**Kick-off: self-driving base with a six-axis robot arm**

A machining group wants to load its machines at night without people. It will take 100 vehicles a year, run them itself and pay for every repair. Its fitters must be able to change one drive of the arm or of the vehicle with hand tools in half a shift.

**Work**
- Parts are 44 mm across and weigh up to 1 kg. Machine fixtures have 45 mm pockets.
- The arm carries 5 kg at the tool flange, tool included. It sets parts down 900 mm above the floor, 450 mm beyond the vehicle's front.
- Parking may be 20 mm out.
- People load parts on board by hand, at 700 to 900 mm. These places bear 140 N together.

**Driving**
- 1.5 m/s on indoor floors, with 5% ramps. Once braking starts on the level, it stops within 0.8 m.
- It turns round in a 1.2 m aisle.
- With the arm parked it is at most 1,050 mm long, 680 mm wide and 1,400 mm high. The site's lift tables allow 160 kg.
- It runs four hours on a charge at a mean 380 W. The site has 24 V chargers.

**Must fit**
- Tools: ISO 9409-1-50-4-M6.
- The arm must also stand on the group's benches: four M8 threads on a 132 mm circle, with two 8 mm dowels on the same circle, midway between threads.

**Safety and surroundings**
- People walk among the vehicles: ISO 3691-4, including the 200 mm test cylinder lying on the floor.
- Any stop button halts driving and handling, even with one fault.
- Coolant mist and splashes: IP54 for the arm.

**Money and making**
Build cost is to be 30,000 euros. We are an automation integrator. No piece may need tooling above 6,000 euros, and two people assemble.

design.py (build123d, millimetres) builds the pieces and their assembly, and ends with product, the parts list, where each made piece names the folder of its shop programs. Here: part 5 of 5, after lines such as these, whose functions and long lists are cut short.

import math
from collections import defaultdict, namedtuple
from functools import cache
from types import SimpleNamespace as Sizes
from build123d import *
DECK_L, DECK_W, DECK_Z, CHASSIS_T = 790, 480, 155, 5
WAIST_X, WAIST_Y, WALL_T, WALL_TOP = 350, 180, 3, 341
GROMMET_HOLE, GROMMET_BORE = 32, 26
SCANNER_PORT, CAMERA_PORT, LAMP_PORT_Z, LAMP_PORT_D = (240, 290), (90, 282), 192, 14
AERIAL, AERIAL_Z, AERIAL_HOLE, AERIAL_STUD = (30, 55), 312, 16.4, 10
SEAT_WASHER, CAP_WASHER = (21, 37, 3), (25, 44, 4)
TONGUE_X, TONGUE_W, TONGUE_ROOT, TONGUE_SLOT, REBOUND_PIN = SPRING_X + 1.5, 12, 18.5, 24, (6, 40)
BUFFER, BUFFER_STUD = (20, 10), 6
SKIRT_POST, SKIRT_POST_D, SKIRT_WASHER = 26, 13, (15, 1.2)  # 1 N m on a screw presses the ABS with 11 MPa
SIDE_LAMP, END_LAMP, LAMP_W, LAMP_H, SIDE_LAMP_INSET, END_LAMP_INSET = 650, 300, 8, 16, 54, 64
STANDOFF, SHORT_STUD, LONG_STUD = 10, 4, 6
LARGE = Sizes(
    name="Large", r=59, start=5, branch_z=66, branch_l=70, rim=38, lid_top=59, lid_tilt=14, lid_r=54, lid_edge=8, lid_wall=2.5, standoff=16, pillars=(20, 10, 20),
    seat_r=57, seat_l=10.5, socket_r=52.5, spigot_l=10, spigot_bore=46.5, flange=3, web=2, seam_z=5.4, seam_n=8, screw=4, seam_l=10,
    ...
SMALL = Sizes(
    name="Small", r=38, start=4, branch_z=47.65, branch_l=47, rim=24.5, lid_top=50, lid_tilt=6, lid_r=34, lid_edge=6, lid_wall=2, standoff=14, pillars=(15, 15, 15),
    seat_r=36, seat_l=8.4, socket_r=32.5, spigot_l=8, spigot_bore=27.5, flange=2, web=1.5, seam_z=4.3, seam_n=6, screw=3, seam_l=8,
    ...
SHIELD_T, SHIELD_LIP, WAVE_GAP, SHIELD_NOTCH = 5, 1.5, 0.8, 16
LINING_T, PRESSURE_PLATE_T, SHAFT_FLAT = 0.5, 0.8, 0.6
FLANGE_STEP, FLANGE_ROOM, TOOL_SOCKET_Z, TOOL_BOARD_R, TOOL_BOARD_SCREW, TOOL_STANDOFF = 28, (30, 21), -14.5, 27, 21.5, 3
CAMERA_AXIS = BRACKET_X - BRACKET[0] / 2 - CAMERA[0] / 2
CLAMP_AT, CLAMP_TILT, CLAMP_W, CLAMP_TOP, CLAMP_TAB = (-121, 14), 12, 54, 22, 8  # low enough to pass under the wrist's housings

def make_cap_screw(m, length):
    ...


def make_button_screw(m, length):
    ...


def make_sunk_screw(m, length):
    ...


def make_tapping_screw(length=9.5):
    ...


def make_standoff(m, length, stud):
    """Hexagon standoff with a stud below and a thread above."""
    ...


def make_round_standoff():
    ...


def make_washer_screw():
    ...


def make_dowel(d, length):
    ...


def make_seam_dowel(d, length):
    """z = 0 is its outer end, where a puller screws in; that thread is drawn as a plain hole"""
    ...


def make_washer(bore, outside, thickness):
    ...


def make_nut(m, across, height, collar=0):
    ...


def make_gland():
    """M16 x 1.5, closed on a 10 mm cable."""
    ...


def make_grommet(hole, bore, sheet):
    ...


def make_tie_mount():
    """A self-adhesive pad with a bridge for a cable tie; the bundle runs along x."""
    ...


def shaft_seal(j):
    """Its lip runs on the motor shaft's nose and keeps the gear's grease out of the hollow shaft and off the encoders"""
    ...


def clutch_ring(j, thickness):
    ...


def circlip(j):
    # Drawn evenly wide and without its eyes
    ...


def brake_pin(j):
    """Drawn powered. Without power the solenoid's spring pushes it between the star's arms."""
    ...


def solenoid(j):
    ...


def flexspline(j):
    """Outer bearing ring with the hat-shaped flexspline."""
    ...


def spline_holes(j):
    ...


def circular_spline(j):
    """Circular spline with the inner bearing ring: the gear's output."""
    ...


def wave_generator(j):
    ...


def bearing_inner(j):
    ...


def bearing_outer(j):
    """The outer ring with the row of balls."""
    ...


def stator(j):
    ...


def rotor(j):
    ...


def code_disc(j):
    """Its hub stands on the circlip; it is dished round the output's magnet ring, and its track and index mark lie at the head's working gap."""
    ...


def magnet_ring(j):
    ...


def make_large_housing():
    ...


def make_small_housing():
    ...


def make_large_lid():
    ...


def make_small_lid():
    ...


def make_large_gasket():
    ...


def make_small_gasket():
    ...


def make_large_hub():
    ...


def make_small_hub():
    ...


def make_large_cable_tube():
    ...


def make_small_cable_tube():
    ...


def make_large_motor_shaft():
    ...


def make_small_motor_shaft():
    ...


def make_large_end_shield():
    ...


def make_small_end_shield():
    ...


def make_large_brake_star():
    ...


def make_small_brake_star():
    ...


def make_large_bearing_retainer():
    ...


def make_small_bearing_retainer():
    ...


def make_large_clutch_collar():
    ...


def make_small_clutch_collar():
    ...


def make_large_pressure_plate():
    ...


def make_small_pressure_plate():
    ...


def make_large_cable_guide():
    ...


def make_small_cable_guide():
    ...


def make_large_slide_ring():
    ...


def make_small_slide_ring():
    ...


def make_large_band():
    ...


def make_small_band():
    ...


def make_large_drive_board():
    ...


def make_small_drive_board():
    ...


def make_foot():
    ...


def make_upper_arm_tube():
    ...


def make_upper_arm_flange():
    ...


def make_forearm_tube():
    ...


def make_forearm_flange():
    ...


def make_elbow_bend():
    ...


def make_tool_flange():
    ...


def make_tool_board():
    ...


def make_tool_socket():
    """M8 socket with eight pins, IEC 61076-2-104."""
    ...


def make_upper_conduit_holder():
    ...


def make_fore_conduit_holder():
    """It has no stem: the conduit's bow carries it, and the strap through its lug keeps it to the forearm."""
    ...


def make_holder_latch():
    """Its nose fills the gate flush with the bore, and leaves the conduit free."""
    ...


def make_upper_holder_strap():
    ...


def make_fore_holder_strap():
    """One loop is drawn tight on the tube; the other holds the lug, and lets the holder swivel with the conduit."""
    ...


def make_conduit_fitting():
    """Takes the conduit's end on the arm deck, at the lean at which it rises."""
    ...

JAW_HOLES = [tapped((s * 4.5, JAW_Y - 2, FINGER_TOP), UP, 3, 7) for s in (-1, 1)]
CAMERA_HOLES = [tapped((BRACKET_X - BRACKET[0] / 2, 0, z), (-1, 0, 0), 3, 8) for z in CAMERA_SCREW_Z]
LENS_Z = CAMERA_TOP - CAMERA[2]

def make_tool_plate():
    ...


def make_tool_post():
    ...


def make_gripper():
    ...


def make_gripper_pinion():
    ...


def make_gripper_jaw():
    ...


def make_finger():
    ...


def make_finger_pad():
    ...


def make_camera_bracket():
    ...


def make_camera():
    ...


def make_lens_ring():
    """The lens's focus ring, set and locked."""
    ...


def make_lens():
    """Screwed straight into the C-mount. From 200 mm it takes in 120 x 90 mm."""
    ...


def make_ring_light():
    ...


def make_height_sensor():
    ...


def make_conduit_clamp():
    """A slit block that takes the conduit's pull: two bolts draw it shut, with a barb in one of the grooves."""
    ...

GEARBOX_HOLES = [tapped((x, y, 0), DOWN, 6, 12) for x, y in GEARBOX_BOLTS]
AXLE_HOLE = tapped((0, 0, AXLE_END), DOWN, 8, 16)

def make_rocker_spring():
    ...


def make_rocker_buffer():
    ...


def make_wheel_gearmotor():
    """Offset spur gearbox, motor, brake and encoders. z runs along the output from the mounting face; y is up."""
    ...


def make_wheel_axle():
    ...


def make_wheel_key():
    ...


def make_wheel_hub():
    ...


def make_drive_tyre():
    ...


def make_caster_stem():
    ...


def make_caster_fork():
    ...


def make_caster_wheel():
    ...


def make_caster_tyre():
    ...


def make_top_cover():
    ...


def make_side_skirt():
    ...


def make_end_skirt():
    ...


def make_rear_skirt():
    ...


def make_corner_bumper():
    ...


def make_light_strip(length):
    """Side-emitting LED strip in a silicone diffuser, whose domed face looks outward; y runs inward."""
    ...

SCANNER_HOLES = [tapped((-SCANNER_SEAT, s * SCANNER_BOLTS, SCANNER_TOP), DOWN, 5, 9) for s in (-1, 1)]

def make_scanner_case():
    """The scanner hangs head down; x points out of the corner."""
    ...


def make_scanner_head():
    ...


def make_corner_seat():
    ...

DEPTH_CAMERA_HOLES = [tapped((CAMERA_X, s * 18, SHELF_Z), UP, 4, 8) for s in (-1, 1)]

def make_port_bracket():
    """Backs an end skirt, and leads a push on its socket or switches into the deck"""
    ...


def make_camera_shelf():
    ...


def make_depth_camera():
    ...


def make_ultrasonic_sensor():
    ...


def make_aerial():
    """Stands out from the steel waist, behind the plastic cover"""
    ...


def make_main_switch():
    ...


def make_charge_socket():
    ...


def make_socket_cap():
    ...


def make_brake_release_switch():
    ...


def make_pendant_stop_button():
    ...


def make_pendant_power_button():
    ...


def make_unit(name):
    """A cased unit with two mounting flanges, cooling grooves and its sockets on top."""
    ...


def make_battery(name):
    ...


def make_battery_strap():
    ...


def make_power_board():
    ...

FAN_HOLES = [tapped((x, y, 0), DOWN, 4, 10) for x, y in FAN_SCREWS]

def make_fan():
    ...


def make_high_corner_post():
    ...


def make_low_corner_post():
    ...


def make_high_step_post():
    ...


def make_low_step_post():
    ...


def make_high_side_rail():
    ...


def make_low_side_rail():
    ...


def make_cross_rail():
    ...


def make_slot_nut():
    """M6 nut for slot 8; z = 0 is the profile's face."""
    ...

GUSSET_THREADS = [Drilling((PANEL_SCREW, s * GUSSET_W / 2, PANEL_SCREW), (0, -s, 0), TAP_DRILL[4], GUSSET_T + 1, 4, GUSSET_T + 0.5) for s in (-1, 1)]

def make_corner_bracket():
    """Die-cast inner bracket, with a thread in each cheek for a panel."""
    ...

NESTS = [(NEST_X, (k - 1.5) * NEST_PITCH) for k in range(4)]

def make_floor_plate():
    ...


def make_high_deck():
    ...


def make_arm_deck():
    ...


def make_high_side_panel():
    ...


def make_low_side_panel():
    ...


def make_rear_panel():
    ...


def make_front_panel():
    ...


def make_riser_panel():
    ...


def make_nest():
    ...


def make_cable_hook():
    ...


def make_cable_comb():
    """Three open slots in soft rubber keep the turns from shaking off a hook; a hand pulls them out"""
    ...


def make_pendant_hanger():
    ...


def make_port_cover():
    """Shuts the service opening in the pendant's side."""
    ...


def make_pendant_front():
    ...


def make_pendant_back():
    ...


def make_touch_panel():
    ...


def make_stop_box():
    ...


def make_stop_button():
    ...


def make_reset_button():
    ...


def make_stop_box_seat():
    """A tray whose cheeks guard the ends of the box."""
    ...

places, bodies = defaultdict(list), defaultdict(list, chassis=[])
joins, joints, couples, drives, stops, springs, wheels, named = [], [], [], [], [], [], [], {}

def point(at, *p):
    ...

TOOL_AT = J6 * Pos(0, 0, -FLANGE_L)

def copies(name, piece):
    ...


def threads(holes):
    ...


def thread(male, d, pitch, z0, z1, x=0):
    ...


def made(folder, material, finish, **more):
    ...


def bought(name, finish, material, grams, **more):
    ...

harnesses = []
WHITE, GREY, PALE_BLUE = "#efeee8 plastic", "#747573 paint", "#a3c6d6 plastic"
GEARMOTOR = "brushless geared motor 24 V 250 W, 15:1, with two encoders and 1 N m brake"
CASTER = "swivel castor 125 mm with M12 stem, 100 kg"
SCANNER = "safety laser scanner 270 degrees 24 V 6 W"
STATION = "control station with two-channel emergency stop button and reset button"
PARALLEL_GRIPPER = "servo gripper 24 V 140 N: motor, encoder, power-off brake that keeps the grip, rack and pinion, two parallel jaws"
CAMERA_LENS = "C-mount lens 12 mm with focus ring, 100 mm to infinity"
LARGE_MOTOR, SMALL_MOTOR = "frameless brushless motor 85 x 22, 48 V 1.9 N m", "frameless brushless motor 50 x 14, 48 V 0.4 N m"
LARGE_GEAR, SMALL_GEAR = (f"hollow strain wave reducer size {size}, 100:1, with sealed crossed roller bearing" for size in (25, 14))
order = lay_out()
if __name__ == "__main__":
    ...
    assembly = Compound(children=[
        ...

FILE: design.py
        *copies("Wheel gearmotor", make_wheel_gearmotor()),  # Wheel gearmotor
        *copies("Wheel axle", make_wheel_axle()),  # Wheel axle
        *copies("Cap screw M6x20", make_cap_screw(6, 20)),  # Cap screw M6x20
        *copies("Spring seat washer", make_washer(*SEAT_WASHER)),  # Spring seat washer
        *copies("Spring cap washer", make_washer(*CAP_WASHER)),  # Spring cap washer
        *copies("Rocker spring", make_rocker_spring()),  # Rocker spring
        *copies("Rocker buffer", make_rocker_buffer()),  # Rocker buffer
        *copies("Rebound pin", make_washer(3.6, REBOUND_PIN[0] + 0.08, REBOUND_PIN[1])),  # Rebound pin
        *copies("Wheel key", make_wheel_key()),  # Wheel key
        *copies("Wheel hub", make_wheel_hub()),  # Wheel hub
        *copies("Drive tyre", make_drive_tyre()),  # Drive tyre
        *copies("Large washer M8", make_washer(8.4, 24, 2)),  # Large washer M8
        *copies("Button screw M8x16 with nylon patch", make_button_screw(8, 16)),  # Button screw M8x16 with nylon patch
        *copies("Caster stem", make_caster_stem()),  # Caster stem
        *copies("Caster fork", make_caster_fork()),  # Caster fork
        *copies("Caster wheel", make_caster_wheel()),  # Caster wheel
        *copies("Caster tyre", make_caster_tyre()),  # Caster tyre
        *copies("Lock nut M12", make_nut(12, 18, 10.8, 3.6)),  # Lock nut M12
        *copies("Deck grommet", make_grommet(GROMMET_HOLE, GROMMET_BORE, CHASSIS_T)),  # Deck grommet
        *copies("Wall grommet", make_grommet(GROMMET_HOLE, GROMMET_BORE, WALL_T)),  # Wall grommet
        *copies("Small grommet", make_grommet(LAMP_PORT_D, 9, WALL_T)),  # Small grommet
        *copies("Aerial", make_aerial()),  # Aerial
        *copies("Base battery", make_battery("Base battery")),  # Base battery
        *copies("Battery strap", make_battery_strap()),  # Battery strap
        *copies("Cap screw M5x10 with nylon patch", make_cap_screw(5, 10)),  # Cap screw M5x10 with nylon patch
        *copies("Motor controller", make_unit("Motor controller")),  # Motor controller
        *copies("Cap screw M4x8 with nylon patch", make_cap_screw(4, 8)),  # Cap screw M4x8 with nylon patch
        *copies("Base computer", make_unit("Base computer")),  # Base computer
        *copies("Router", make_unit("Router")),  # Router
        *copies("Safety controller", make_unit("Safety controller")),  # Safety controller
        *copies("Standoff M3x10", make_standoff(3, 10, LONG_STUD)),  # Standoff M3x10
        *copies("Power board", make_power_board()),  # Power board
        *copies("Cap screw M3x8", make_cap_screw(3, 8)),  # Cap screw M3x8
        *copies("Scanner case", make_scanner_case()),  # Scanner case
        *copies("Safety scanner", make_scanner_head()),  # Safety scanner
        *copies("Corner seat", make_corner_seat()),  # Corner seat
        *copies("Countersunk screw M5x35", make_sunk_screw(5, 35)),  # Countersunk screw M5x35
        *copies("Camera shelf", make_camera_shelf()),  # Camera shelf
        *copies("Button screw M3x6 with nylon patch", make_button_screw(3, 6)),  # Button screw M3x6 with nylon patch
        *copies("Depth camera", make_depth_camera()),  # Depth camera
        *copies("Round standoff M5x26", make_round_standoff()),  # Round standoff M5x26
        *copies("Washer screw M5x12 with nylon patch", make_washer_screw()),  # Washer screw M5x12 with nylon patch
        *copies("Corner bumper", make_corner_bumper()),  # Corner bumper
        *copies("Cap screw M5x20 with nylon patch", make_cap_screw(5, 20)),  # Cap screw M5x20 with nylon patch
        *copies("Side skirt", make_side_skirt()),  # Side skirt
        *copies("Button screw M5x12 with nylon patch", make_button_screw(5, 12)),  # Button screw M5x12 with nylon patch
        *copies("Side light strip", make_light_strip(SIDE_LAMP)),  # Side light strip
        *copies("End skirt", make_end_skirt()),  # End skirt
        *copies("Rear skirt", make_rear_skirt()),  # Rear skirt
        *copies("Port bracket", make_port_bracket()),  # Port bracket
        *copies("Ultrasonic sensor", make_ultrasonic_sensor()),  # Ultrasonic sensor
        *copies("Panel nut", make_nut(22, 26, 3)),  # Panel nut
        *copies("End light strip", make_light_strip(END_LAMP)),  # End light strip
        *copies("Main switch", make_main_switch()),  # Main switch
        *copies("Charge socket", make_charge_socket()),  # Charge socket
        *copies("Socket cap", make_socket_cap()),  # Socket cap
        *copies("Brake release switch", make_brake_release_switch()),  # Brake release switch
        *copies("Tie mount", make_tie_mount()),  # Tie mount
        *copies("Top cover", make_top_cover()),  # Top cover
        *copies("Floor plate", make_floor_plate()),  # Floor plate
        *copies("High corner post", make_high_corner_post()),  # High corner post
        *copies("High step post", make_high_step_post()),  # High step post
        *copies("Low step post", make_low_step_post()),  # Low step post
        *copies("Low corner post", make_low_corner_post()),  # Low corner post
        *copies("Countersunk screw M8x25", make_sunk_screw(8, 25)),  # Countersunk screw M8x25
        *copies("Slot nut", make_slot_nut()),  # Slot nut
        *copies("High side rail", make_high_side_rail()),  # High side rail
        *copies("Corner bracket", make_corner_bracket()),  # Corner bracket
        *copies("Button screw M6x12 with nylon patch", make_button_screw(6, 12)),  # Button screw M6x12 with nylon patch
        *copies("Low side rail", make_low_side_rail()),  # Low side rail
        *copies("Cross rail", make_cross_rail()),  # Cross rail
        *copies("Countersunk screw M6x16", make_sunk_screw(6, 16)),  # Countersunk screw M6x16
        *copies("Rear panel", make_rear_panel()),  # Rear panel
        *copies("Riser panel", make_riser_panel()),  # Riser panel
        *copies("Front panel", make_front_panel()),  # Front panel
        *copies("Fan", make_fan()),  # Fan
        *copies("Cap screw M4x16", make_cap_screw(4, 16)),  # Cap screw M4x16
        *copies("Arm charge socket", make_charge_socket()),  # Arm charge socket
        *copies("Pendant hanger", make_pendant_hanger()),  # Pendant hanger
        *copies("Button screw M5x20", make_button_screw(5, 20)),  # Button screw M5x20
        *copies("Lock nut M5", make_nut(5, 8, 4.7, 1.5)),  # Lock nut M5
        *copies("Countersunk screw M10x30", make_sunk_screw(10, 30)),  # Countersunk screw M10x30
        *copies("Arm battery", make_battery("Arm battery")),  # Arm battery
        *copies("Converter", make_unit("Converter")),  # Converter
        *copies("Vision computer", make_unit("Vision computer")),  # Vision computer
        *copies("Network switch", make_unit("Network switch")),  # Network switch
        *copies("Terminal module", make_unit("Terminal module")),  # Terminal module
        *copies("Arm controller", make_unit("Arm controller")),  # Arm controller
        *copies("Button screw M6x10 with nylon patch", make_button_screw(6, 10)),  # Button screw M6x10 with nylon patch
        *copies("Arm deck", make_arm_deck()),  # Arm deck
        *copies("Countersunk screw M6x20", make_sunk_screw(6, 20)),  # Countersunk screw M6x20
        *copies("Cable gland", make_gland()),  # Cable gland
        *copies("High deck", make_high_deck()),  # High deck
        *copies("Nest", make_nest()),  # Nest
        *copies("Cap screw M5x25 with nylon patch", make_cap_screw(5, 25)),  # Cap screw M5x25 with nylon patch
        *copies("Stop box seat", make_stop_box_seat()),  # Stop box seat
        *copies("Stop box", make_stop_box()),  # Stop box
        *copies("Emergency stop button", make_stop_button()),  # Emergency stop button
        *copies("Reset button", make_reset_button()),  # Reset button
        *copies("Cap screw M4x25", make_cap_screw(4, 25)),  # Cap screw M4x25
        *copies("Conduit fitting", make_conduit_fitting()),  # Conduit fitting
        *copies("Dowel 8x16", make_dowel(8, 16)),  # Dowel 8x16
        *copies("Foot", make_foot()),  # Foot
        *copies("Cap screw M8x20", make_cap_screw(8, 20)),  # Cap screw M8x20
        *copies("Large housing", make_large_housing()),  # Large housing
        *copies("Large stator", stator(LARGE)),  # Large stator
        *copies("Large motor shaft", make_large_motor_shaft()),  # Large motor shaft
        *copies("Large rotor", rotor(LARGE)),  # Large rotor
        *copies("Large bearing inner ring", bearing_inner(LARGE)),  # Large bearing inner ring
        *copies("Large bearing outer ring", bearing_outer(LARGE)),  # Large bearing outer ring
        *copies("Large wave spring", make_washer(LARGE.bearing[1] - 5, LARGE.bearing[1] - 0.4, WAVE_GAP)),  # Large wave spring
        *copies("Large end shield", make_large_end_shield()),  # Large end shield
        *copies("Cap screw M5x12", make_cap_screw(5, 12)),  # Cap screw M5x12
        *copies("Large flexspline", flexspline(LARGE)),  # Large flexspline
        *copies("Large circular spline", circular_spline(LARGE)),  # Large circular spline
        *copies("Large wave generator", wave_generator(LARGE)),  # Large wave generator
        *copies("Cap screw M4x30", make_cap_screw(4, 30)),  # Cap screw M4x30
        *copies("Large hub", make_large_hub()),  # Large hub
        *copies("Large shaft seal", shaft_seal(LARGE)),  # Large shaft seal
        *copies("Large cable tube", make_large_cable_tube()),  # Large cable tube
        *copies("Large slide ring", make_large_slide_ring()),  # Large slide ring
        *copies("Large bearing retainer", make_large_bearing_retainer()),  # Large bearing retainer
        *copies("Large clutch collar", make_large_clutch_collar()),  # Large clutch collar
        *copies("Large clutch lining", clutch_ring(LARGE, LINING_T)),  # Large clutch lining
        *copies("Large brake star", make_large_brake_star()),  # Large brake star
        *copies("Large pressure plate", make_large_pressure_plate()),  # Large pressure plate
        *copies("Large clutch spring", clutch_ring(LARGE, LARGE.clutch_spring)),  # Large clutch spring
        *copies("Large circlip", circlip(LARGE)),  # Large circlip
        *copies("Large brake solenoid", solenoid(LARGE)),  # Large brake solenoid
        *copies("Large brake pin", brake_pin(LARGE)),  # Large brake pin
        *copies("Cap screw M2.5x6 with nylon patch", make_cap_screw(2.5, 6)),  # Cap screw M2.5x6 with nylon patch
        *copies("Large motor encoder disc", code_disc(LARGE)),  # Large motor encoder disc
        *copies("Large output encoder ring", magnet_ring(LARGE)),  # Large output encoder ring
        *copies("Standoff M3x16", make_standoff(3, LARGE.standoff, SHORT_STUD)),  # Standoff M3x16
        *copies("Large drive board", make_large_drive_board()),  # Large drive board
        *copies("Large cable guide", make_large_cable_guide()),  # Large cable guide
        *copies("Standoff M3x15", make_standoff(3, 15, LONG_STUD)),  # Standoff M3x15
        *copies("Countersunk screw M4x10 with nylon patch", make_sunk_screw(4, 10)),  # Countersunk screw M4x10 with nylon patch
        *copies("Large band", make_large_band()),  # Large band
        *copies("Large seam dowel", make_seam_dowel(*LARGE.dowel)),  # Large seam dowel
        *copies("Upper arm tube", make_upper_arm_tube()),  # Upper arm tube
        *copies("Upper arm flange", make_upper_arm_flange()),  # Upper arm flange
        *copies("Elbow bend", make_elbow_bend()),  # Elbow bend
        *copies("Forearm tube", make_forearm_tube()),  # Forearm tube
        *copies("Forearm flange", make_forearm_flange()),  # Forearm flange
        *copies("Countersunk screw M3x8 with nylon patch", make_sunk_screw(3, 8)),  # Countersunk screw M3x8 with nylon patch
        *copies("Small band", make_small_band()),  # Small band
        *copies("Small seam dowel", make_seam_dowel(*SMALL.dowel)),  # Small seam dowel
        *copies("Small housing", make_small_housing()),  # Small housing
        *copies("Small stator", stator(SMALL)),  # Small stator
        *copies("Small motor shaft", make_small_motor_shaft()),  # Small motor shaft
        *copies("Small rotor", rotor(SMALL)),  # Small rotor
        *copies("Small bearing inner ring", bearing_inner(SMALL)),  # Small bearing inner ring
        *copies("Small bearing outer ring", bearing_outer(SMALL)),  # Small bearing outer ring
        *copies("Small wave spring", make_washer(SMALL.bearing[1] - 5, SMALL.bearing[1] - 0.4, WAVE_GAP)),  # Small wave spring
        *copies("Small end shield", make_small_end_shield()),  # Small end shield
        *copies("Cap screw M4x12", make_cap_screw(4, 12)),  # Cap screw M4x12
        *copies("Small flexspline", flexspline(SMALL)),  # Small flexspline
        *copies("Small circular spline", circular_spline(SMALL)),  # Small circular spline
        *copies("Small wave generator", wave_generator(SMALL)),  # Small wave generator
        *copies("Cap screw M3x20", make_cap_screw(3, 20)),  # Cap screw M3x20
        *copies("Small hub", make_small_hub()),  # Small hub
        *copies("Small shaft seal", shaft_seal(SMALL)),  # Small shaft seal
        *copies("Small cable tube", make_small_cable_tube()),  # Small cable tube
        *copies("Small slide ring", make_small_slide_ring()),  # Small slide ring
        *copies("Cap screw M3x10", make_cap_screw(3, 10)),  # Cap screw M3x10
        *copies("Small bearing retainer", make_small_bearing_retainer()),  # Small bearing retainer
        *copies("Small clutch collar", make_small_clutch_collar()),  # Small clutch collar
        *copies("Small clutch lining", clutch_ring(SMALL, LINING_T)),  # Small clutch lining
        *copies("Small brake star", make_small_brake_star()),  # Small brake star
        *copies("Small pressure plate", make_small_pressure_plate()),  # Small pressure plate
        *copies("Small clutch spring", clutch_ring(SMALL, SMALL.clutch_spring)),  # Small clutch spring
        *copies("Small circlip", circlip(SMALL)),  # Small circlip
        *copies("Small brake solenoid", solenoid(SMALL)),  # Small brake solenoid
        *copies("Small brake pin", brake_pin(SMALL)),  # Small brake pin
        *copies("Small motor encoder disc", code_disc(SMALL)),  # Small motor encoder disc
        *copies("Small output encoder ring", magnet_ring(SMALL)),  # Small output encoder ring
        *copies("Standoff M3x14", make_standoff(3, SMALL.standoff, SHORT_STUD)),  # Standoff M3x14
        *copies("Small drive board", make_small_drive_board()),  # Small drive board
        *copies("Small cable guide", make_small_cable_guide()),  # Small cable guide
        *copies("Standoff M3x20", make_standoff(3, 20, LONG_STUD)),  # Standoff M3x20
        *copies("Tool flange", make_tool_flange()),  # Tool flange
        *copies("Tool socket", make_tool_socket()),  # Tool socket
        *copies("Spacer M3x3", make_washer(3.2, 6, TOOL_STANDOFF)),  # Spacer M3x3
        *copies("Tool board", make_tool_board()),  # Tool board
        *copies("Large gasket", make_large_gasket()),  # Large gasket
        *copies("Large lid", make_large_lid()),  # Large lid
        *copies("Sealing screw M3x8", make_cap_screw(3, 8)),  # Sealing screw M3x8
        *copies("Small gasket", make_small_gasket()),  # Small gasket
        *copies("Small lid", make_small_lid()),  # Small lid
        *copies("Tool post", make_tool_post()),  # Tool post
        *copies("Dowel 3x10", make_dowel(3, 10)),  # Dowel 3x10
        *copies("Tool plate", make_tool_plate()),  # Tool plate
        *copies("Dowel 6x12", make_dowel(6, 12)),  # Dowel 6x12
        *copies("Cap screw M6x12", make_cap_screw(6, 12)),  # Cap screw M6x12
        *copies("Gripper", make_gripper()),  # Gripper
        *copies("Gripper pinion", make_gripper_pinion()),  # Gripper pinion
        *copies("Gripper jaw", make_gripper_jaw()),  # Gripper jaw
        *copies("Finger", make_finger()),  # Finger
        *copies("Finger pad", make_finger_pad()),  # Finger pad
        *copies("Camera bracket", make_camera_bracket()),  # Camera bracket
        *copies("Camera", make_camera()),  # Camera
        *copies("Cap screw M3x25", make_cap_screw(3, 25)),  # Cap screw M3x25
        *copies("Lens ring", make_lens_ring()),  # Lens ring

        *copies("Lens", make_lens()),  # Lens
        *copies("Ring light", make_ring_light()),  # Ring light
        *copies("Cap screw M4x20", make_cap_screw(4, 20)),  # Cap screw M4x20
        *copies("Height sensor", make_height_sensor()),  # Height sensor
        *copies("Conduit clamp", make_conduit_clamp()),  # Conduit clamp
        *copies("Cap screw M5x50", make_cap_screw(5, 50)),  # Cap screw M5x50
        *copies("Spacer M5x8", make_washer(5.3, 8, CLAMP_TAB)),  # Spacer M5x8
        *copies("Washer M5", make_washer(5.3, 10, 1)),  # Washer M5
        *copies("Upper conduit holder", make_upper_conduit_holder()),  # Upper conduit holder
        *copies("Upper holder strap", make_upper_holder_strap()),  # Upper holder strap
        *copies("Holder latch", make_holder_latch()),  # Holder latch
        *copies("Tapping screw 2.9x9.5", make_tapping_screw()),  # Tapping screw 2.9x9.5
        *copies("Fore conduit holder", make_fore_conduit_holder()),  # Fore conduit holder
        *copies("Fore holder strap", make_fore_holder_strap()),  # Fore holder strap
        *copies("High side panel", make_high_side_panel()),  # High side panel
        *copies("Button screw M4x8 with nylon patch", make_button_screw(4, 8)),  # Button screw M4x8 with nylon patch
        *copies("Low side panel", make_low_side_panel()),  # Low side panel
        *copies("Cable hook", make_cable_hook()),  # Cable hook
        *copies("Cable comb", make_cable_comb()),  # Cable comb
        *copies("Pendant front", make_pendant_front()),  # Pendant front
        *copies("Touch panel", make_touch_panel()),  # Touch panel
        *copies("Pendant stop button", make_pendant_stop_button()),  # Pendant stop button
        *copies("Pendant power button", make_pendant_power_button()),  # Pendant power button
        *copies("Pendant back", make_pendant_back()),  # Pendant back
        *copies("Gland nut", make_nut(16, 19, 3)),  # Gland nut
        *copies("Port cover", make_port_cover()),  # Port cover
    ])
    product = {
        "name": "Mobile robot base with cobot arm",
        "yearly": 100,
        "pieces": {
            "Chassis deck": made("chassis_deck", "mild steel S235", "black paint"),
            "Motor tub": made("motor_tub", "mild steel S235", "black paint"),
            "Cross shaft": made("cross_shaft", "mild steel S235", "black paint"),
            "Waist wall": made("waist_wall", "mild steel S235", "black paint"),
            "Chassis top plate": made("chassis_top_plate", "mild steel S235", "black paint"),
            "Mounting boss": made("mounting_boss", "mild steel S235", "black paint"),
            "Rocker": made("rocker", "structural steel S355", "zinc steel"),
            "Rocker bush": made("rocker_bush", "phosphor bronze", "bronze"),
            "Rocker spring": made("rocker_spring", "spring steel", "blackened steel"),
            "Wheel hub": made("wheel_hub", "aluminium 6061-T6", "black anodised aluminium"),
            "Drive tyre": made("drive_tyre", "rubber NR", "#3b4262 rubber"),
            "Battery strap": made("battery_strap", "stainless steel 304", "stainless steel"),
            "Power board": made("power_board", "FR4", "green plastic"),
            "Corner seat": made("corner_seat", "aluminium 6061-T6", "aluminium"),
            "Camera shelf": made("camera_shelf", "stainless steel 304", "stainless steel"),
            "Corner bumper": made("corner_bumper", "acetal (POM)", "black plastic"),
            "Side skirt": made("side_skirt", "ABS", WHITE),
            "End skirt": made("end_skirt", "ABS", WHITE),
            "Rear skirt": made("rear_skirt", "ABS", WHITE),
            "Port bracket": made("port_bracket", "stainless steel 304", "stainless steel"),
            "Top cover": made("top_cover", "ABS", WHITE),
            "Floor plate": made("floor_plate", "aluminium 6061-T6", "aluminium"),
            "High corner post": made("high_corner_post", "aluminium 6063-T6", "aluminium"),
            "High step post": made("high_step_post", "aluminium 6063-T6", "aluminium"),
            "Low step post": made("low_step_post", "aluminium 6063-T6", "aluminium"),
            "Low corner post": made("low_corner_post", "aluminium 6063-T6", "aluminium"),
            "High side rail": made("high_side_rail", "aluminium 6063-T6", "aluminium"),
            "Low side rail": made("low_side_rail", "aluminium 6063-T6", "aluminium"),
            "Cross rail": made("cross_rail", "aluminium 6063-T6", "aluminium"),
            "Rear panel": made("rear_panel", "ABS", WHITE),
            "Riser panel": made("riser_panel", "ABS", WHITE),
            "Front panel": made("front_panel", "ABS", WHITE),
            "Pendant hanger": made("pendant_hanger", "stainless steel 304", "stainless steel"),
            "Arm deck": made("arm_deck", "aluminium 6061-T6", "aluminium"),
            "High deck": made("high_deck", "aluminium 6061-T6", "aluminium"),
            "Nest": made("nest", "acetal (POM)", "#23406e plastic"),
            "Stop box seat": made("stop_box_seat", "PA12", "black plastic"),
            "Conduit fitting": made("conduit_fitting", "PA12", "black plastic"),
            "Foot": made("foot", "aluminium 6061-T6", "aluminium"),
            "Large housing": made("large_housing", "aluminium A356", GREY),
            "Large motor shaft": made("large_motor_shaft", "steel C45", "steel"),
            "Large end shield": made("large_end_shield", "aluminium 6061-T6", "aluminium"),
            "Large hub": made("large_hub", "aluminium 6061-T6", "aluminium"),
            "Large cable tube": made("large_cable_tube", "aluminium 6061-T6", "aluminium"),
            "Large slide ring": made("large_slide_ring", "PTFE", "grey plastic"),
            "Large bearing retainer": made("large_bearing_retainer", "stainless steel 304", "stainless steel"),
            "Large clutch collar": made("large_clutch_collar", "alloy steel 42CrMo4", "steel"),
            "Large brake star": made("large_brake_star", "wear steel 450 HB", "steel"),
            "Large pressure plate": made("large_pressure_plate", "stainless spring steel 301", "stainless steel"),
            "Large cable guide": made("large_cable_guide", "PA12", "white plastic"),
            "Large drive board": made("large_drive_board", "FR4", "green plastic"),
            "Large band": made("large_band", "rubber EPDM", "#4a4c4d rubber"),
            "Upper arm tube": made("upper_arm_tube", "aluminium 6061-T6", "aluminium"),
            "Upper arm flange": made("upper_arm_flange", "aluminium 6061-T6", "aluminium"),
            "Elbow bend": made("elbow_bend", "aluminium A356", GREY),
            "Forearm tube": made("forearm_tube", "aluminium 6061-T6", "aluminium"),
            "Forearm flange": made("forearm_flange", "aluminium 6061-T6", "aluminium"),
            "Small band": made("small_band", "rubber EPDM", "#4a4c4d rubber"),
            "Small housing": made("small_housing", "aluminium A356", GREY),
            "Small motor shaft": made("small_motor_shaft", "steel C45", "steel"),
            "Small end shield": made("small_end_shield", "aluminium 6061-T6", "aluminium"),
            "Small hub": made("small_hub", "aluminium 6061-T6", "aluminium"),
            "Small cable tube": made("small_cable_tube", "aluminium 6061-T6", "aluminium"),
            "Small slide ring": made("small_slide_ring", "PTFE", "grey plastic"),
            "Small bearing retainer": made("small_bearing_retainer", "stainless steel 304", "stainless steel"),
            "Small clutch collar": made("small_clutch_collar", "alloy steel 42CrMo4", "steel"),
            "Small brake star": made("small_brake_star", "wear steel 450 HB", "steel"),
            "Small pressure plate": made("small_pressure_plate", "stainless spring steel 301", "stainless steel"),
            "Small cable guide": made("small_cable_guide", "PA12", "white plastic"),
            "Small drive board": made("small_drive_board", "FR4", "green plastic"),
            "Tool flange": made("tool_flange", "aluminium 6061-T6", "aluminium"),
            "Tool board": made("tool_board", "FR4", "green plastic"),
            "Large gasket": made("large_gasket", "foam", "#4a4c4d rubber"),
            "Large lid": made("large_lid", "PC-ABS", PALE_BLUE),
            "Small gasket": made("small_gasket", "foam", "#4a4c4d rubber"),
            "Small lid": made("small_lid", "PC-ABS", PALE_BLUE),
            "Tool post": made("tool_post", "aluminium 6061-T6", "aluminium"),
            "Tool plate": made("tool_plate", "aluminium 6061-T6", "black anodised aluminium"),
            "Finger": made("finger", "aluminium 6061-T6", "aluminium"),
            "Finger pad": made("finger_pad", "rubber NBR", "black rubber"),
            "Camera bracket": made("camera_bracket", "aluminium 6061-T6", "aluminium"),
            "Conduit clamp": made("conduit_clamp", "PA12", "black plastic"),
            "Upper conduit holder": made("upper_conduit_holder", "PA12", "black plastic"),
            "Holder latch": made("holder_latch", "PA12", "#a8222e plastic"),
            "Fore conduit holder": made("fore_conduit_holder", "PA12", "black plastic"),
            "High side panel": made("high_side_panel", "aluminium 5052-H32", "#ecebe6 paint"),
            "Low side panel": made("low_side_panel", "aluminium 5052-H32", "#ecebe6 paint"),
            "Cable hook": made("cable_hook", "stainless steel 304", "stainless steel"),
            "Pendant front": made("pendant_front", "PA12", PALE_BLUE),
            "Pendant back": made("pendant_back", "PA12", PALE_BLUE),
            "Wheel gearmotor": bought(GEARMOTOR, "black paint", "steel", 3400, threads=threads(GEARBOX_HOLES)),
            "Wheel axle": bought(GEARMOTOR, "steel", "steel", 160, threads=threads([AXLE_HOLE])),
            "Cap screw M6x20": {"bought": "ISO4762 M6x20"},
            "Spring seat washer": bought("plain washer 21 x 37 x 3", "zinc steel", "steel", 17),
            "Spring cap washer": bought("plain washer 25 x 44 x 4", "zinc steel", "steel", 32),
            "Rocker buffer": bought("rubber buffer 20 x 10 with bonded M6 stud", "black rubber", "rubber", 9, threads=[thread(True, 6, 1, 0, BUFFER_STUD)]),
            "Rebound pin": bought("spring pin ISO 8752 6 x 40", "blackened steel", "spring steel", 5),
            "Wheel key": bought("parallel key DIN 6885 A 5x5x22", "steel", "steel", 4),
            "Large washer M8": bought("large washer ISO 7093 M8", "zinc steel", "steel", 6),
            "Button screw M8x16 with nylon patch": {"bought": "ISO7380 M8x16"},
            "Caster stem": bought(CASTER, "zinc steel", "steel", 170, threads=[thread(True, 12, 1.75, DECK_Z, DECK_Z + 22)]),
            "Caster fork": bought(CASTER, "#8d9294 paint", "steel", 430),
            "Caster wheel": bought(CASTER, "#3a3f40 plastic", "PA6", 220),
            "Caster tyre": bought(CASTER, "#7b8081 rubber", "rubber", 140),
            "Lock nut M12": {"bought": "ISO7040 M12"},
            "Deck grommet": bought("rubber grommet 32 x 26 for 5 mm sheet", "black rubber", "rubber", 4),
            "Wall grommet": bought("rubber grommet 32 x 26 for 3 mm sheet", "black rubber", "rubber", 4),
            "Small grommet": bought("rubber grommet 14 x 9 for 3 mm sheet", "black rubber", "rubber", 1),
            "Aerial": bought("stud aerial 2.4 and 5 GHz, M16, with coax lead and SMA plug", "black plastic", "ABS", 45, threads=[thread(True, 16, 1.5, 0, -AERIAL_STUD)]),
            "Base battery": bought("lithium battery 24 V 40 Ah with BMS, protection, thermistor, precharge, on/off input, diode-blocked 15 A charge port, and self-resetting electronic fuses: drive outlet 40 A, second outlet 10 A, standby outlet 3 A", "#23272b plastic", "ABS", 9500),
            "Cap screw M5x10 with nylon patch": {"bought": "ISO4762 M5x10"},
            "Motor controller": bought("two-channel brushless motor controller 24 V 2 x 40 A with brake outputs, brake release input and monitored two-channel safe torque off", "#2b2d30 paint", "aluminium", 520),
            "Cap screw M4x8 with nylon patch": {"bought": "ISO4762 M4x8"},
            "Base computer": bought("fanless navigation computer with gyro 24 V 25 W", "dark grey paint", "aluminium", 700),
            "Router": bought("wireless router 24 V 5 W", "#d8d8d4 plastic", "ABS", 200),
            "Safety controller": bought("safety controller with Ethernet gateway 24 V 5 W", "#e3c21a plastic", "ABS", 450),
            "Standoff M3x10": bought("hexagon standoff M3 x 10, male and female, stud 6", "zinc steel", "steel", 1.9, threads=[thread(True, 3, 0.5, 0, -LONG_STUD), thread(False, 3, 0.5, 10, 2)]),
            "Cap screw M3x8": {"bought": "ISO4762 M3x8"},
            "Scanner case": bought(SCANNER, "#e3c21a paint", "aluminium", 850, threads=threads(SCANNER_HOLES)),
            "Safety scanner": bought(SCANNER, "black plastic", "PC", 350),
            "Countersunk screw M5x35": {"bought": "ISO10642 M5x35"},
            "Button screw M3x6 with nylon patch": {"bought": "ISO7380 M3x6"},
            "Depth camera": bought("USB depth camera 5 V 2 W", "aluminium", "aluminium", 75, threads=threads(DEPTH_CAMERA_HOLES)),
            "Round standoff M5x26": bought("round standoff M5 x 26, 13 across, male and female, stud 6", "aluminium", "aluminium", 8, threads=[thread(True, 5, 0.8, 0, -LONG_STUD), thread(False, 5, 0.8, SKIRT_POST, SKIRT_POST / 2)]),
            "Washer screw M5x12 with nylon patch": bought("button head screw M5 x 12 with captive 15 mm washer", "zinc steel", "steel", 3.8, threads=[thread(True, 5, 0.8, -SKIRT_WASHER[1], -12)]),
            "Cap screw M5x20 with nylon patch": {"bought": "ISO4762 M5x20"},
            "Button screw M5x12 with nylon patch": {"bought": "ISO7380 M5x12"},
            "Side light strip": bought("self-adhesive side-emitting LED light strip in diffuser 8 x 16 x 650, 24 V 6 W", "#a596f0 plastic", "silicone", 95),
            "Ultrasonic sensor": bought("ultrasonic sensor M22 24 V", "black plastic", "PA6", 25, threads=[thread(True, 22, 1, 0, -25)]),
            "Panel nut": bought("panel nut M22 x 1", "zinc steel", "steel", 5, threads=[thread(False, 22, 1, 0, 3)]),
            "End light strip": bought("self-adhesive side-emitting LED light strip in diffuser 8 x 16 x 300, 24 V 3 W", "#a596f0 plastic", "silicone", 44),
            "Main switch": bought("latching main switch 22 mm 24 V 30 A", "stainless steel", "PA6", 35, threads=[thread(True, 22, 1, 0, -25)]),
            "Charge socket": bought("charge socket 22 mm 30 V 15 A with two pilot contacts", "black plastic", "PA6", 20, threads=[thread(True, 22, 1, 0, -25)]),
            "Socket cap": bought("rubber dust cap for 22 mm charge socket", "black rubber", "rubber", 2),
            "Brake release switch": bought("rotary switch 22 mm 24 V 5 A, two make contacts and one break contact", "black plastic", "PA6", 30, threads=[thread(True, 22, 1, 0, -25)]),
            "Cable comb": bought("self-adhesive cable holder with three open slots for 10 mm cable", "black rubber", "silicone rubber", 5),
            "Tie mount": bought("self-adhesive cable tie mount 19 x 19", "black plastic", "PA6", 1),
            "Countersunk screw M8x25": {"bought": "ISO10642 M8x25"},
            "Slot nut": bought("slot nut M6 for slot 8, with spring ball", "zinc steel", "steel", 9, threads=[thread(False, 6, 1, -0.6, -7.5)]),
            "Corner bracket": bought("die-cast corner bracket 30 x 30 with panel threads", "aluminium", "aluminium", 20, threads=threads(GUSSET_THREADS)),
            "Button screw M6x12 with nylon patch": {"bought": "ISO7380 M6x12"},
            "Countersunk screw M6x16": {"bought": "ISO10642 M6x16"},
            "Fan": bought("fan 80 x 25, 24 V 2 W", "black plastic", "PBT-GF30", 85, threads=threads(FAN_HOLES)),
            "Cap screw M4x16": {"bought": "ISO4762 M4x16"},
            "Arm charge socket": bought("charge socket 22 mm 48 V 10 A with two pilot contacts, keyed against the 24 V plug", "black plastic", "PA6", 25, threads=[thread(True, 22, 1, 0, -25)]),
            "Button screw M5x20": {"bought": "ISO7380 M5x20"},
            "Lock nut M5": {"bought": "ISO7040 M5"},
            "Countersunk screw M10x30": {"bought": "ISO10642 M10x30"},
            "Arm battery": bought("lithium battery 48 V 25 Ah with BMS, protection, thermistor, 20 A fuse, diode-blocked charge port and on/off input", "#1f3550 plastic", "ABS", 10500),
            "Converter": bought("DC converter 48 V to 24 V 150 W", "aluminium", "aluminium", 500),
            "Vision computer": bought("fanless vision computer 24 V 45 W with PoE", "#2b2d30 paint", "aluminium", 2000),
            "Network switch": bought("gigabit switch 24 V 4 W", "#2f4f7a paint", "aluminium", 250),
            "Terminal module": bought("passive interface module, 18-pole plug to three terminal sockets", "#3f7d4e plastic", "PA6", 90),
            "Arm controller": bought("arm control box 48 V DC, 15 A bus, with computer, braking absorber, and safety and I/O board on an outside 24 V supply", "#9a9d9f paint", "aluminium", 4700),
            "Button screw M6x10 with nylon patch": {"bought": "ISO7380 M6x10"},
            "Countersunk screw M6x20": {"bought": "ISO10642 M6x20"},
            "Cable gland": bought("cable gland M16 x 1.5 for 5 to 10 mm", "black plastic", "PA6", 8, threads=[thread(True, 16, 1.5, 0, -8)]),
            "Cap screw M5x25 with nylon patch": {"bought": "ISO4762 M5x25"},
            "Stop box": bought(STATION, "#e8d427 plastic", "PC", 170),
            "Emergency stop button": bought(STATION, "#d2302c plastic", "PA6", 55),
            "Reset button": bought(STATION, "black plastic", "PA6", 25),
            "Cap screw M4x25": {"bought": "ISO4762 M4x25"},
            "Dowel 8x16": {"bought": "ISO2338 8x16"},
            "Cap screw M8x20": {"bought": "ISO4762 M8x20"},
            "Large stator": bought(LARGE_MOTOR, "copper", "steel", 520),
            "Large rotor": bought(LARGE_MOTOR, "blackened steel", "steel", 150),
            "Large bearing inner ring": {"bought": "BEARING 6805"},
            "Large bearing outer ring": {"bought": "BEARING 6805"},
            "Large wave spring": bought("wave washer for bearing 6805, free height 1.6", "steel", "spring steel", 1, flexible=True),
            "Cap screw M5x12": {"bought": "ISO4762 M5x12"},
            "Large flexspline": bought(LARGE_GEAR, "steel", "steel", 600),
            "Large circular spline": bought(LARGE_GEAR, "blackened steel", "steel", 480, threads=threads(spline_holes(LARGE))),
            "Large wave generator": bought(LARGE_GEAR, "steel", "steel", 130),
            "Large shaft seal": bought("radial shaft seal G 22 x 28 x 4, NBR", "black rubber", "rubber NBR", 2),
            "Large seam dowel": bought("pull dowel 5 m6 x 10 with inside thread", "steel", "steel", 1.3),
            "Cap screw M4x30": {"bought": "ISO4762 M4x30"},
            "Large clutch lining": bought("dry friction washer 24.3 x 32 x 0.5 for slip clutches, friction 0.4", "#4b3b2c plastic", "phenolic laminate", 0.3),
            "Large clutch spring": bought("nested wave spring 24.3 x 32, free height 4.8, 180 N at 2.4", "steel", "spring steel", 3),
            "Large circlip": bought("circlip DIN 471 24 x 1.2", "blackened steel", "spring steel", 1.8, flexible=True),
            "Large brake solenoid": bought("power-off brake solenoid 48 V with sprung locking pin, holds 2 N m", "zinc steel", "steel", 25),
            "Large brake pin": bought("power-off brake solenoid 48 V with sprung locking pin, holds 2 N m", "steel", "steel", 1),
            "Cap screw M2.5x6 with nylon patch": {"bought": "ISO4762 M2.5x6"},
            "Large motor encoder disc": bought("reflective optical encoder disc 40 mm with index mark, on hub", "chrome", "aluminium", 5),
            "Large output encoder ring": bought("magnetic absolute encoder ring 30 mm", "blackened steel", "steel", 4),
            "Standoff M3x16": bought("hexagon standoff M3 x 16, male and female, stud 4", "zinc steel", "steel", 3.0, threads=[thread(True, 3, 0.5, 0, -SHORT_STUD), thread(False, 3, 0.5, 16, 7)]),
            "Standoff M3x14": bought("hexagon standoff M3 x 14, male and female, stud 4", "zinc steel", "steel", 2.6, threads=[thread(True, 3, 0.5, 0, -SHORT_STUD), thread(False, 3, 0.5, 14, 5)]),
            "Standoff M3x15": bought("hexagon standoff M3 x 15, male and female, stud 6", "zinc steel", "steel", 2.9, threads=[thread(True, 3, 0.5, 0, -LONG_STUD), thread(False, 3, 0.5, 15, 6)]),
            "Countersunk screw M4x10 with nylon patch": {"bought": "ISO10642 M4x10"},
            "Countersunk screw M3x8 with nylon patch": {"bought": "ISO10642 M3x8"},
            "Small stator": bought(SMALL_MOTOR, "copper", "steel", 135),
            "Small rotor": bought(SMALL_MOTOR, "blackened steel", "steel", 32),
            "Small bearing inner ring": {"bought": "BEARING 6803"},
            "Small bearing outer ring": {"bought": "BEARING 6803"},
            "Small wave spring": bought("wave washer for bearing 6803, free height 1.6", "steel", "spring steel", 0.5, flexible=True),
            "Cap screw M4x12": {"bought": "ISO4762 M4x12"},
            "Small flexspline": bought(SMALL_GEAR, "steel", "steel", 170),
            "Small circular spline": bought(SMALL_GEAR, "blackened steel", "steel", 110, threads=threads(spline_holes(SMALL))),
            "Small wave generator": bought(SMALL_GEAR, "steel", "steel", 30),
            "Small shaft seal": bought("radial shaft seal G 15 x 21 x 3, NBR", "black rubber", "rubber NBR", 1),
            "Small seam dowel": bought("pull dowel 4 m6 x 8 with inside thread", "steel", "steel", 0.7),
            "Cap screw M3x20": {"bought": "ISO4762 M3x20"},
            "Cap screw M3x10": {"bought": "ISO4762 M3x10"},
            "Small clutch lining": bought("dry friction washer 16.3 x 22 x 0.5 for slip clutches, friction 0.4", "#4b3b2c plastic", "phenolic laminate", 0.15),
            "Small clutch spring": bought("nested wave spring 16.3 x 22, free height 3.4, 55 N at 1.6", "steel", "spring steel", 0.8),
            "Small circlip": bought("circlip DIN 471 16 x 1", "blackened steel", "spring steel", 0.7, flexible=True),
            "Small brake solenoid": bought("power-off brake solenoid 48 V with sprung locking pin, holds 0.4 N m", "zinc steel", "steel", 8),
            "Small brake pin": bought("power-off brake solenoid 48 V with sprung locking pin, holds 0.4 N m", "steel", "steel", 1),
            "Small motor encoder disc": bought("reflective optical encoder disc 29 mm with index mark, on hub", "chrome", "aluminium", 2),
            "Small output encoder ring": bought("magnetic absolute encoder ring 21 mm", "blackened steel", "steel", 2),
            "Standoff M3x20": bought("hexagon standoff M3 x 20, male and female, stud 6", "zinc steel", "steel", 3.8, threads=[thread(True, 3, 0.5, 0, -LONG_STUD), thread(False, 3, 0.5, 20, 11)]),
            "Tool socket": bought("M8 panel socket, 8 pins, with leads", "stainless steel", "brass", 5, threads=[thread(True, 8, 1, 0, -7)]),
            "Spacer M3x3": bought("spacer 3.2 x 6 x 3", "brass", "brass", 0.5),
            "Sealing screw M3x8": bought("sealing cap screw M3 x 8, O-ring in the head, with nylon patch", "blackened steel", "steel", 0.8, threads=[thread(True, 3, 0.5, 0, -8)]),
            "Dowel 3x10": {"bought": "ISO2338 3x10"},
            "Dowel 6x12": {"bought": "ISO2338 6x12"},
            "Cap screw M6x12": {"bought": "ISO4762 M6x12"},
            "Gripper": bought(PARALLEL_GRIPPER, "black paint", "aluminium", 560),
            "Gripper pinion": bought(PARALLEL_GRIPPER, "steel", "steel", 6),
            "Gripper jaw": bought(PARALLEL_GRIPPER, "steel", "steel", 22, threads=threads(JAW_HOLES)),
            "Camera": bought("GigE camera 29 x 29, C-mount, PoE 3 W, RJ45 with screw lock", "black paint", "aluminium", 90, threads=threads(CAMERA_HOLES) + [thread(False, 25.4, 0.794, LENS_Z, LENS_Z + 6, CAMERA_AXIS)]),
            "Cap screw M3x25": {"bought": "ISO4762 M3x25"},
            "Lens ring": bought(CAMERA_LENS, "aluminium", "aluminium", 5),
            "Lens": bought(CAMERA_LENS, "black paint", "aluminium", 55, threads=[thread(True, 25.4, 0.794, 0, 4)]),
            "Ring light": bought("LED ring light 84 mm 24 V 4 W", "dark grey paint", "aluminium", 110),
            "Cap screw M4x20": {"bought": "ISO4762 M4x20"},
            "Height sensor": bought("laser distance sensor 24 V 1 W", "#d9d9d6 plastic", "PC", 130),
            "Cap screw M5x50": {"bought": "ISO4762 M5x50"},
            "Spacer M5x8": bought("spacer 5.3 x 8 x 8", "zinc steel", "steel", 2),
            "Washer M5": {"bought": "ISO7089 M5"},
            "Upper holder strap": bought("tie strap 7.6 x 370", "black plastic", "PA6", 4, flexible=True),
            "Tapping screw 2.9x9.5": {"bought": "TAPPING 2.9x9.5"},
            "Fore holder strap": bought("double-loop tie strap 7.6 x 390", "black plastic", "PA6", 5, flexible=True),
            "Button screw M4x8 with nylon patch": {"bought": "ISO7380 M4x8"},
            "Touch panel": bought("touch display module 12 inch 12 V 8 W", "#15181c plastic", "PC", 750),
            "Pendant stop button": bought("emergency stop button 22 mm, two break contacts", "#d2302c plastic", "PA6", 35, threads=[thread(True, 22, 1, 0, -15)]),
            "Pendant power button": bought("push button 22 mm 24 V", "stainless steel", "PA6", 15, threads=[thread(True, 22, 1, 0, -11)]),
            "Gland nut": bought("gland lock nut M16 x 1.5", "brass", "brass", 3, threads=[thread(False, 16, 1.5, 0, 3)]),
            "Port cover": bought("oblong rubber blanking grommet 32 x 8 for 2.5 mm wall", "#3f5f70 rubber", "rubber", 2),
        },
        "bodies": bodies,
        "joins": joins,
        "joints": joints,
        "couples": couples,
        "stops": stops,
        "springs": springs,
        "drives": drives,
        "rolls": {"along": [1, 0, 0], "wheels": wheels},
        "tools": [{"on": "Tool flange-1", "at": point(TOOL_AT, 0, 0, 0), "payload_kg": 5}],  # the arm's rating, of which gripper and camera take 1.6 kg; the fingers hold 1 kg three times over
        "carries": [{"on": [f"Nest-{k + 1}" for k in range(len(NESTS))], "newtons": 140}],
        "harnesses": harnesses,
        "order": order,
        "show": [
            {"light": True, "seconds": 0.2},
            {"move": {"roll": 400}, "seconds": 1.4},
            {"move": {"base": 7.6, "shoulder": 1.3, "elbow": 1.7, "wrist 1": 3}, "seconds": 0.4},
            {"move": {"shoulder": 1.7, "elbow": -11.9, "wrist 1": -10.2}, "seconds": 0.5},
            {"move": {"grip": 80}, "seconds": 0.3},
            {"move": {"shoulder": 6, "elbow": 6, "wrist 1": 12}, "seconds": 0.5},
            {"move": {"base": 100, "shoulder": -28, "elbow": 12, "wrist 1": -16, "wrist 2": 25, "wrist 3": 60}, "seconds": 1.5},
            {"move": {"grip": 0}, "seconds": 0.3},
            {"move": {"base": 0, "shoulder": 0, "elbow": 0, "wrist 1": 0, "wrist 2": 0, "wrist 3": 0}, "seconds": 1.5},
        ],
        # The mass is an estimate: base 65 kg, arm 18.4 kg, and about 60 kg of cabinet, supply and tool.
        # Volts are the base's; the arm has a 48 V battery of its own, and the watts are those of both
        "spec": {"grams": 143000, "volts": 24, "watts": 380, "run_hours": 4, "mates": [["Tool flange-1", "PCD 50"], ["Foot-1", "PCD 132"]]},
    }
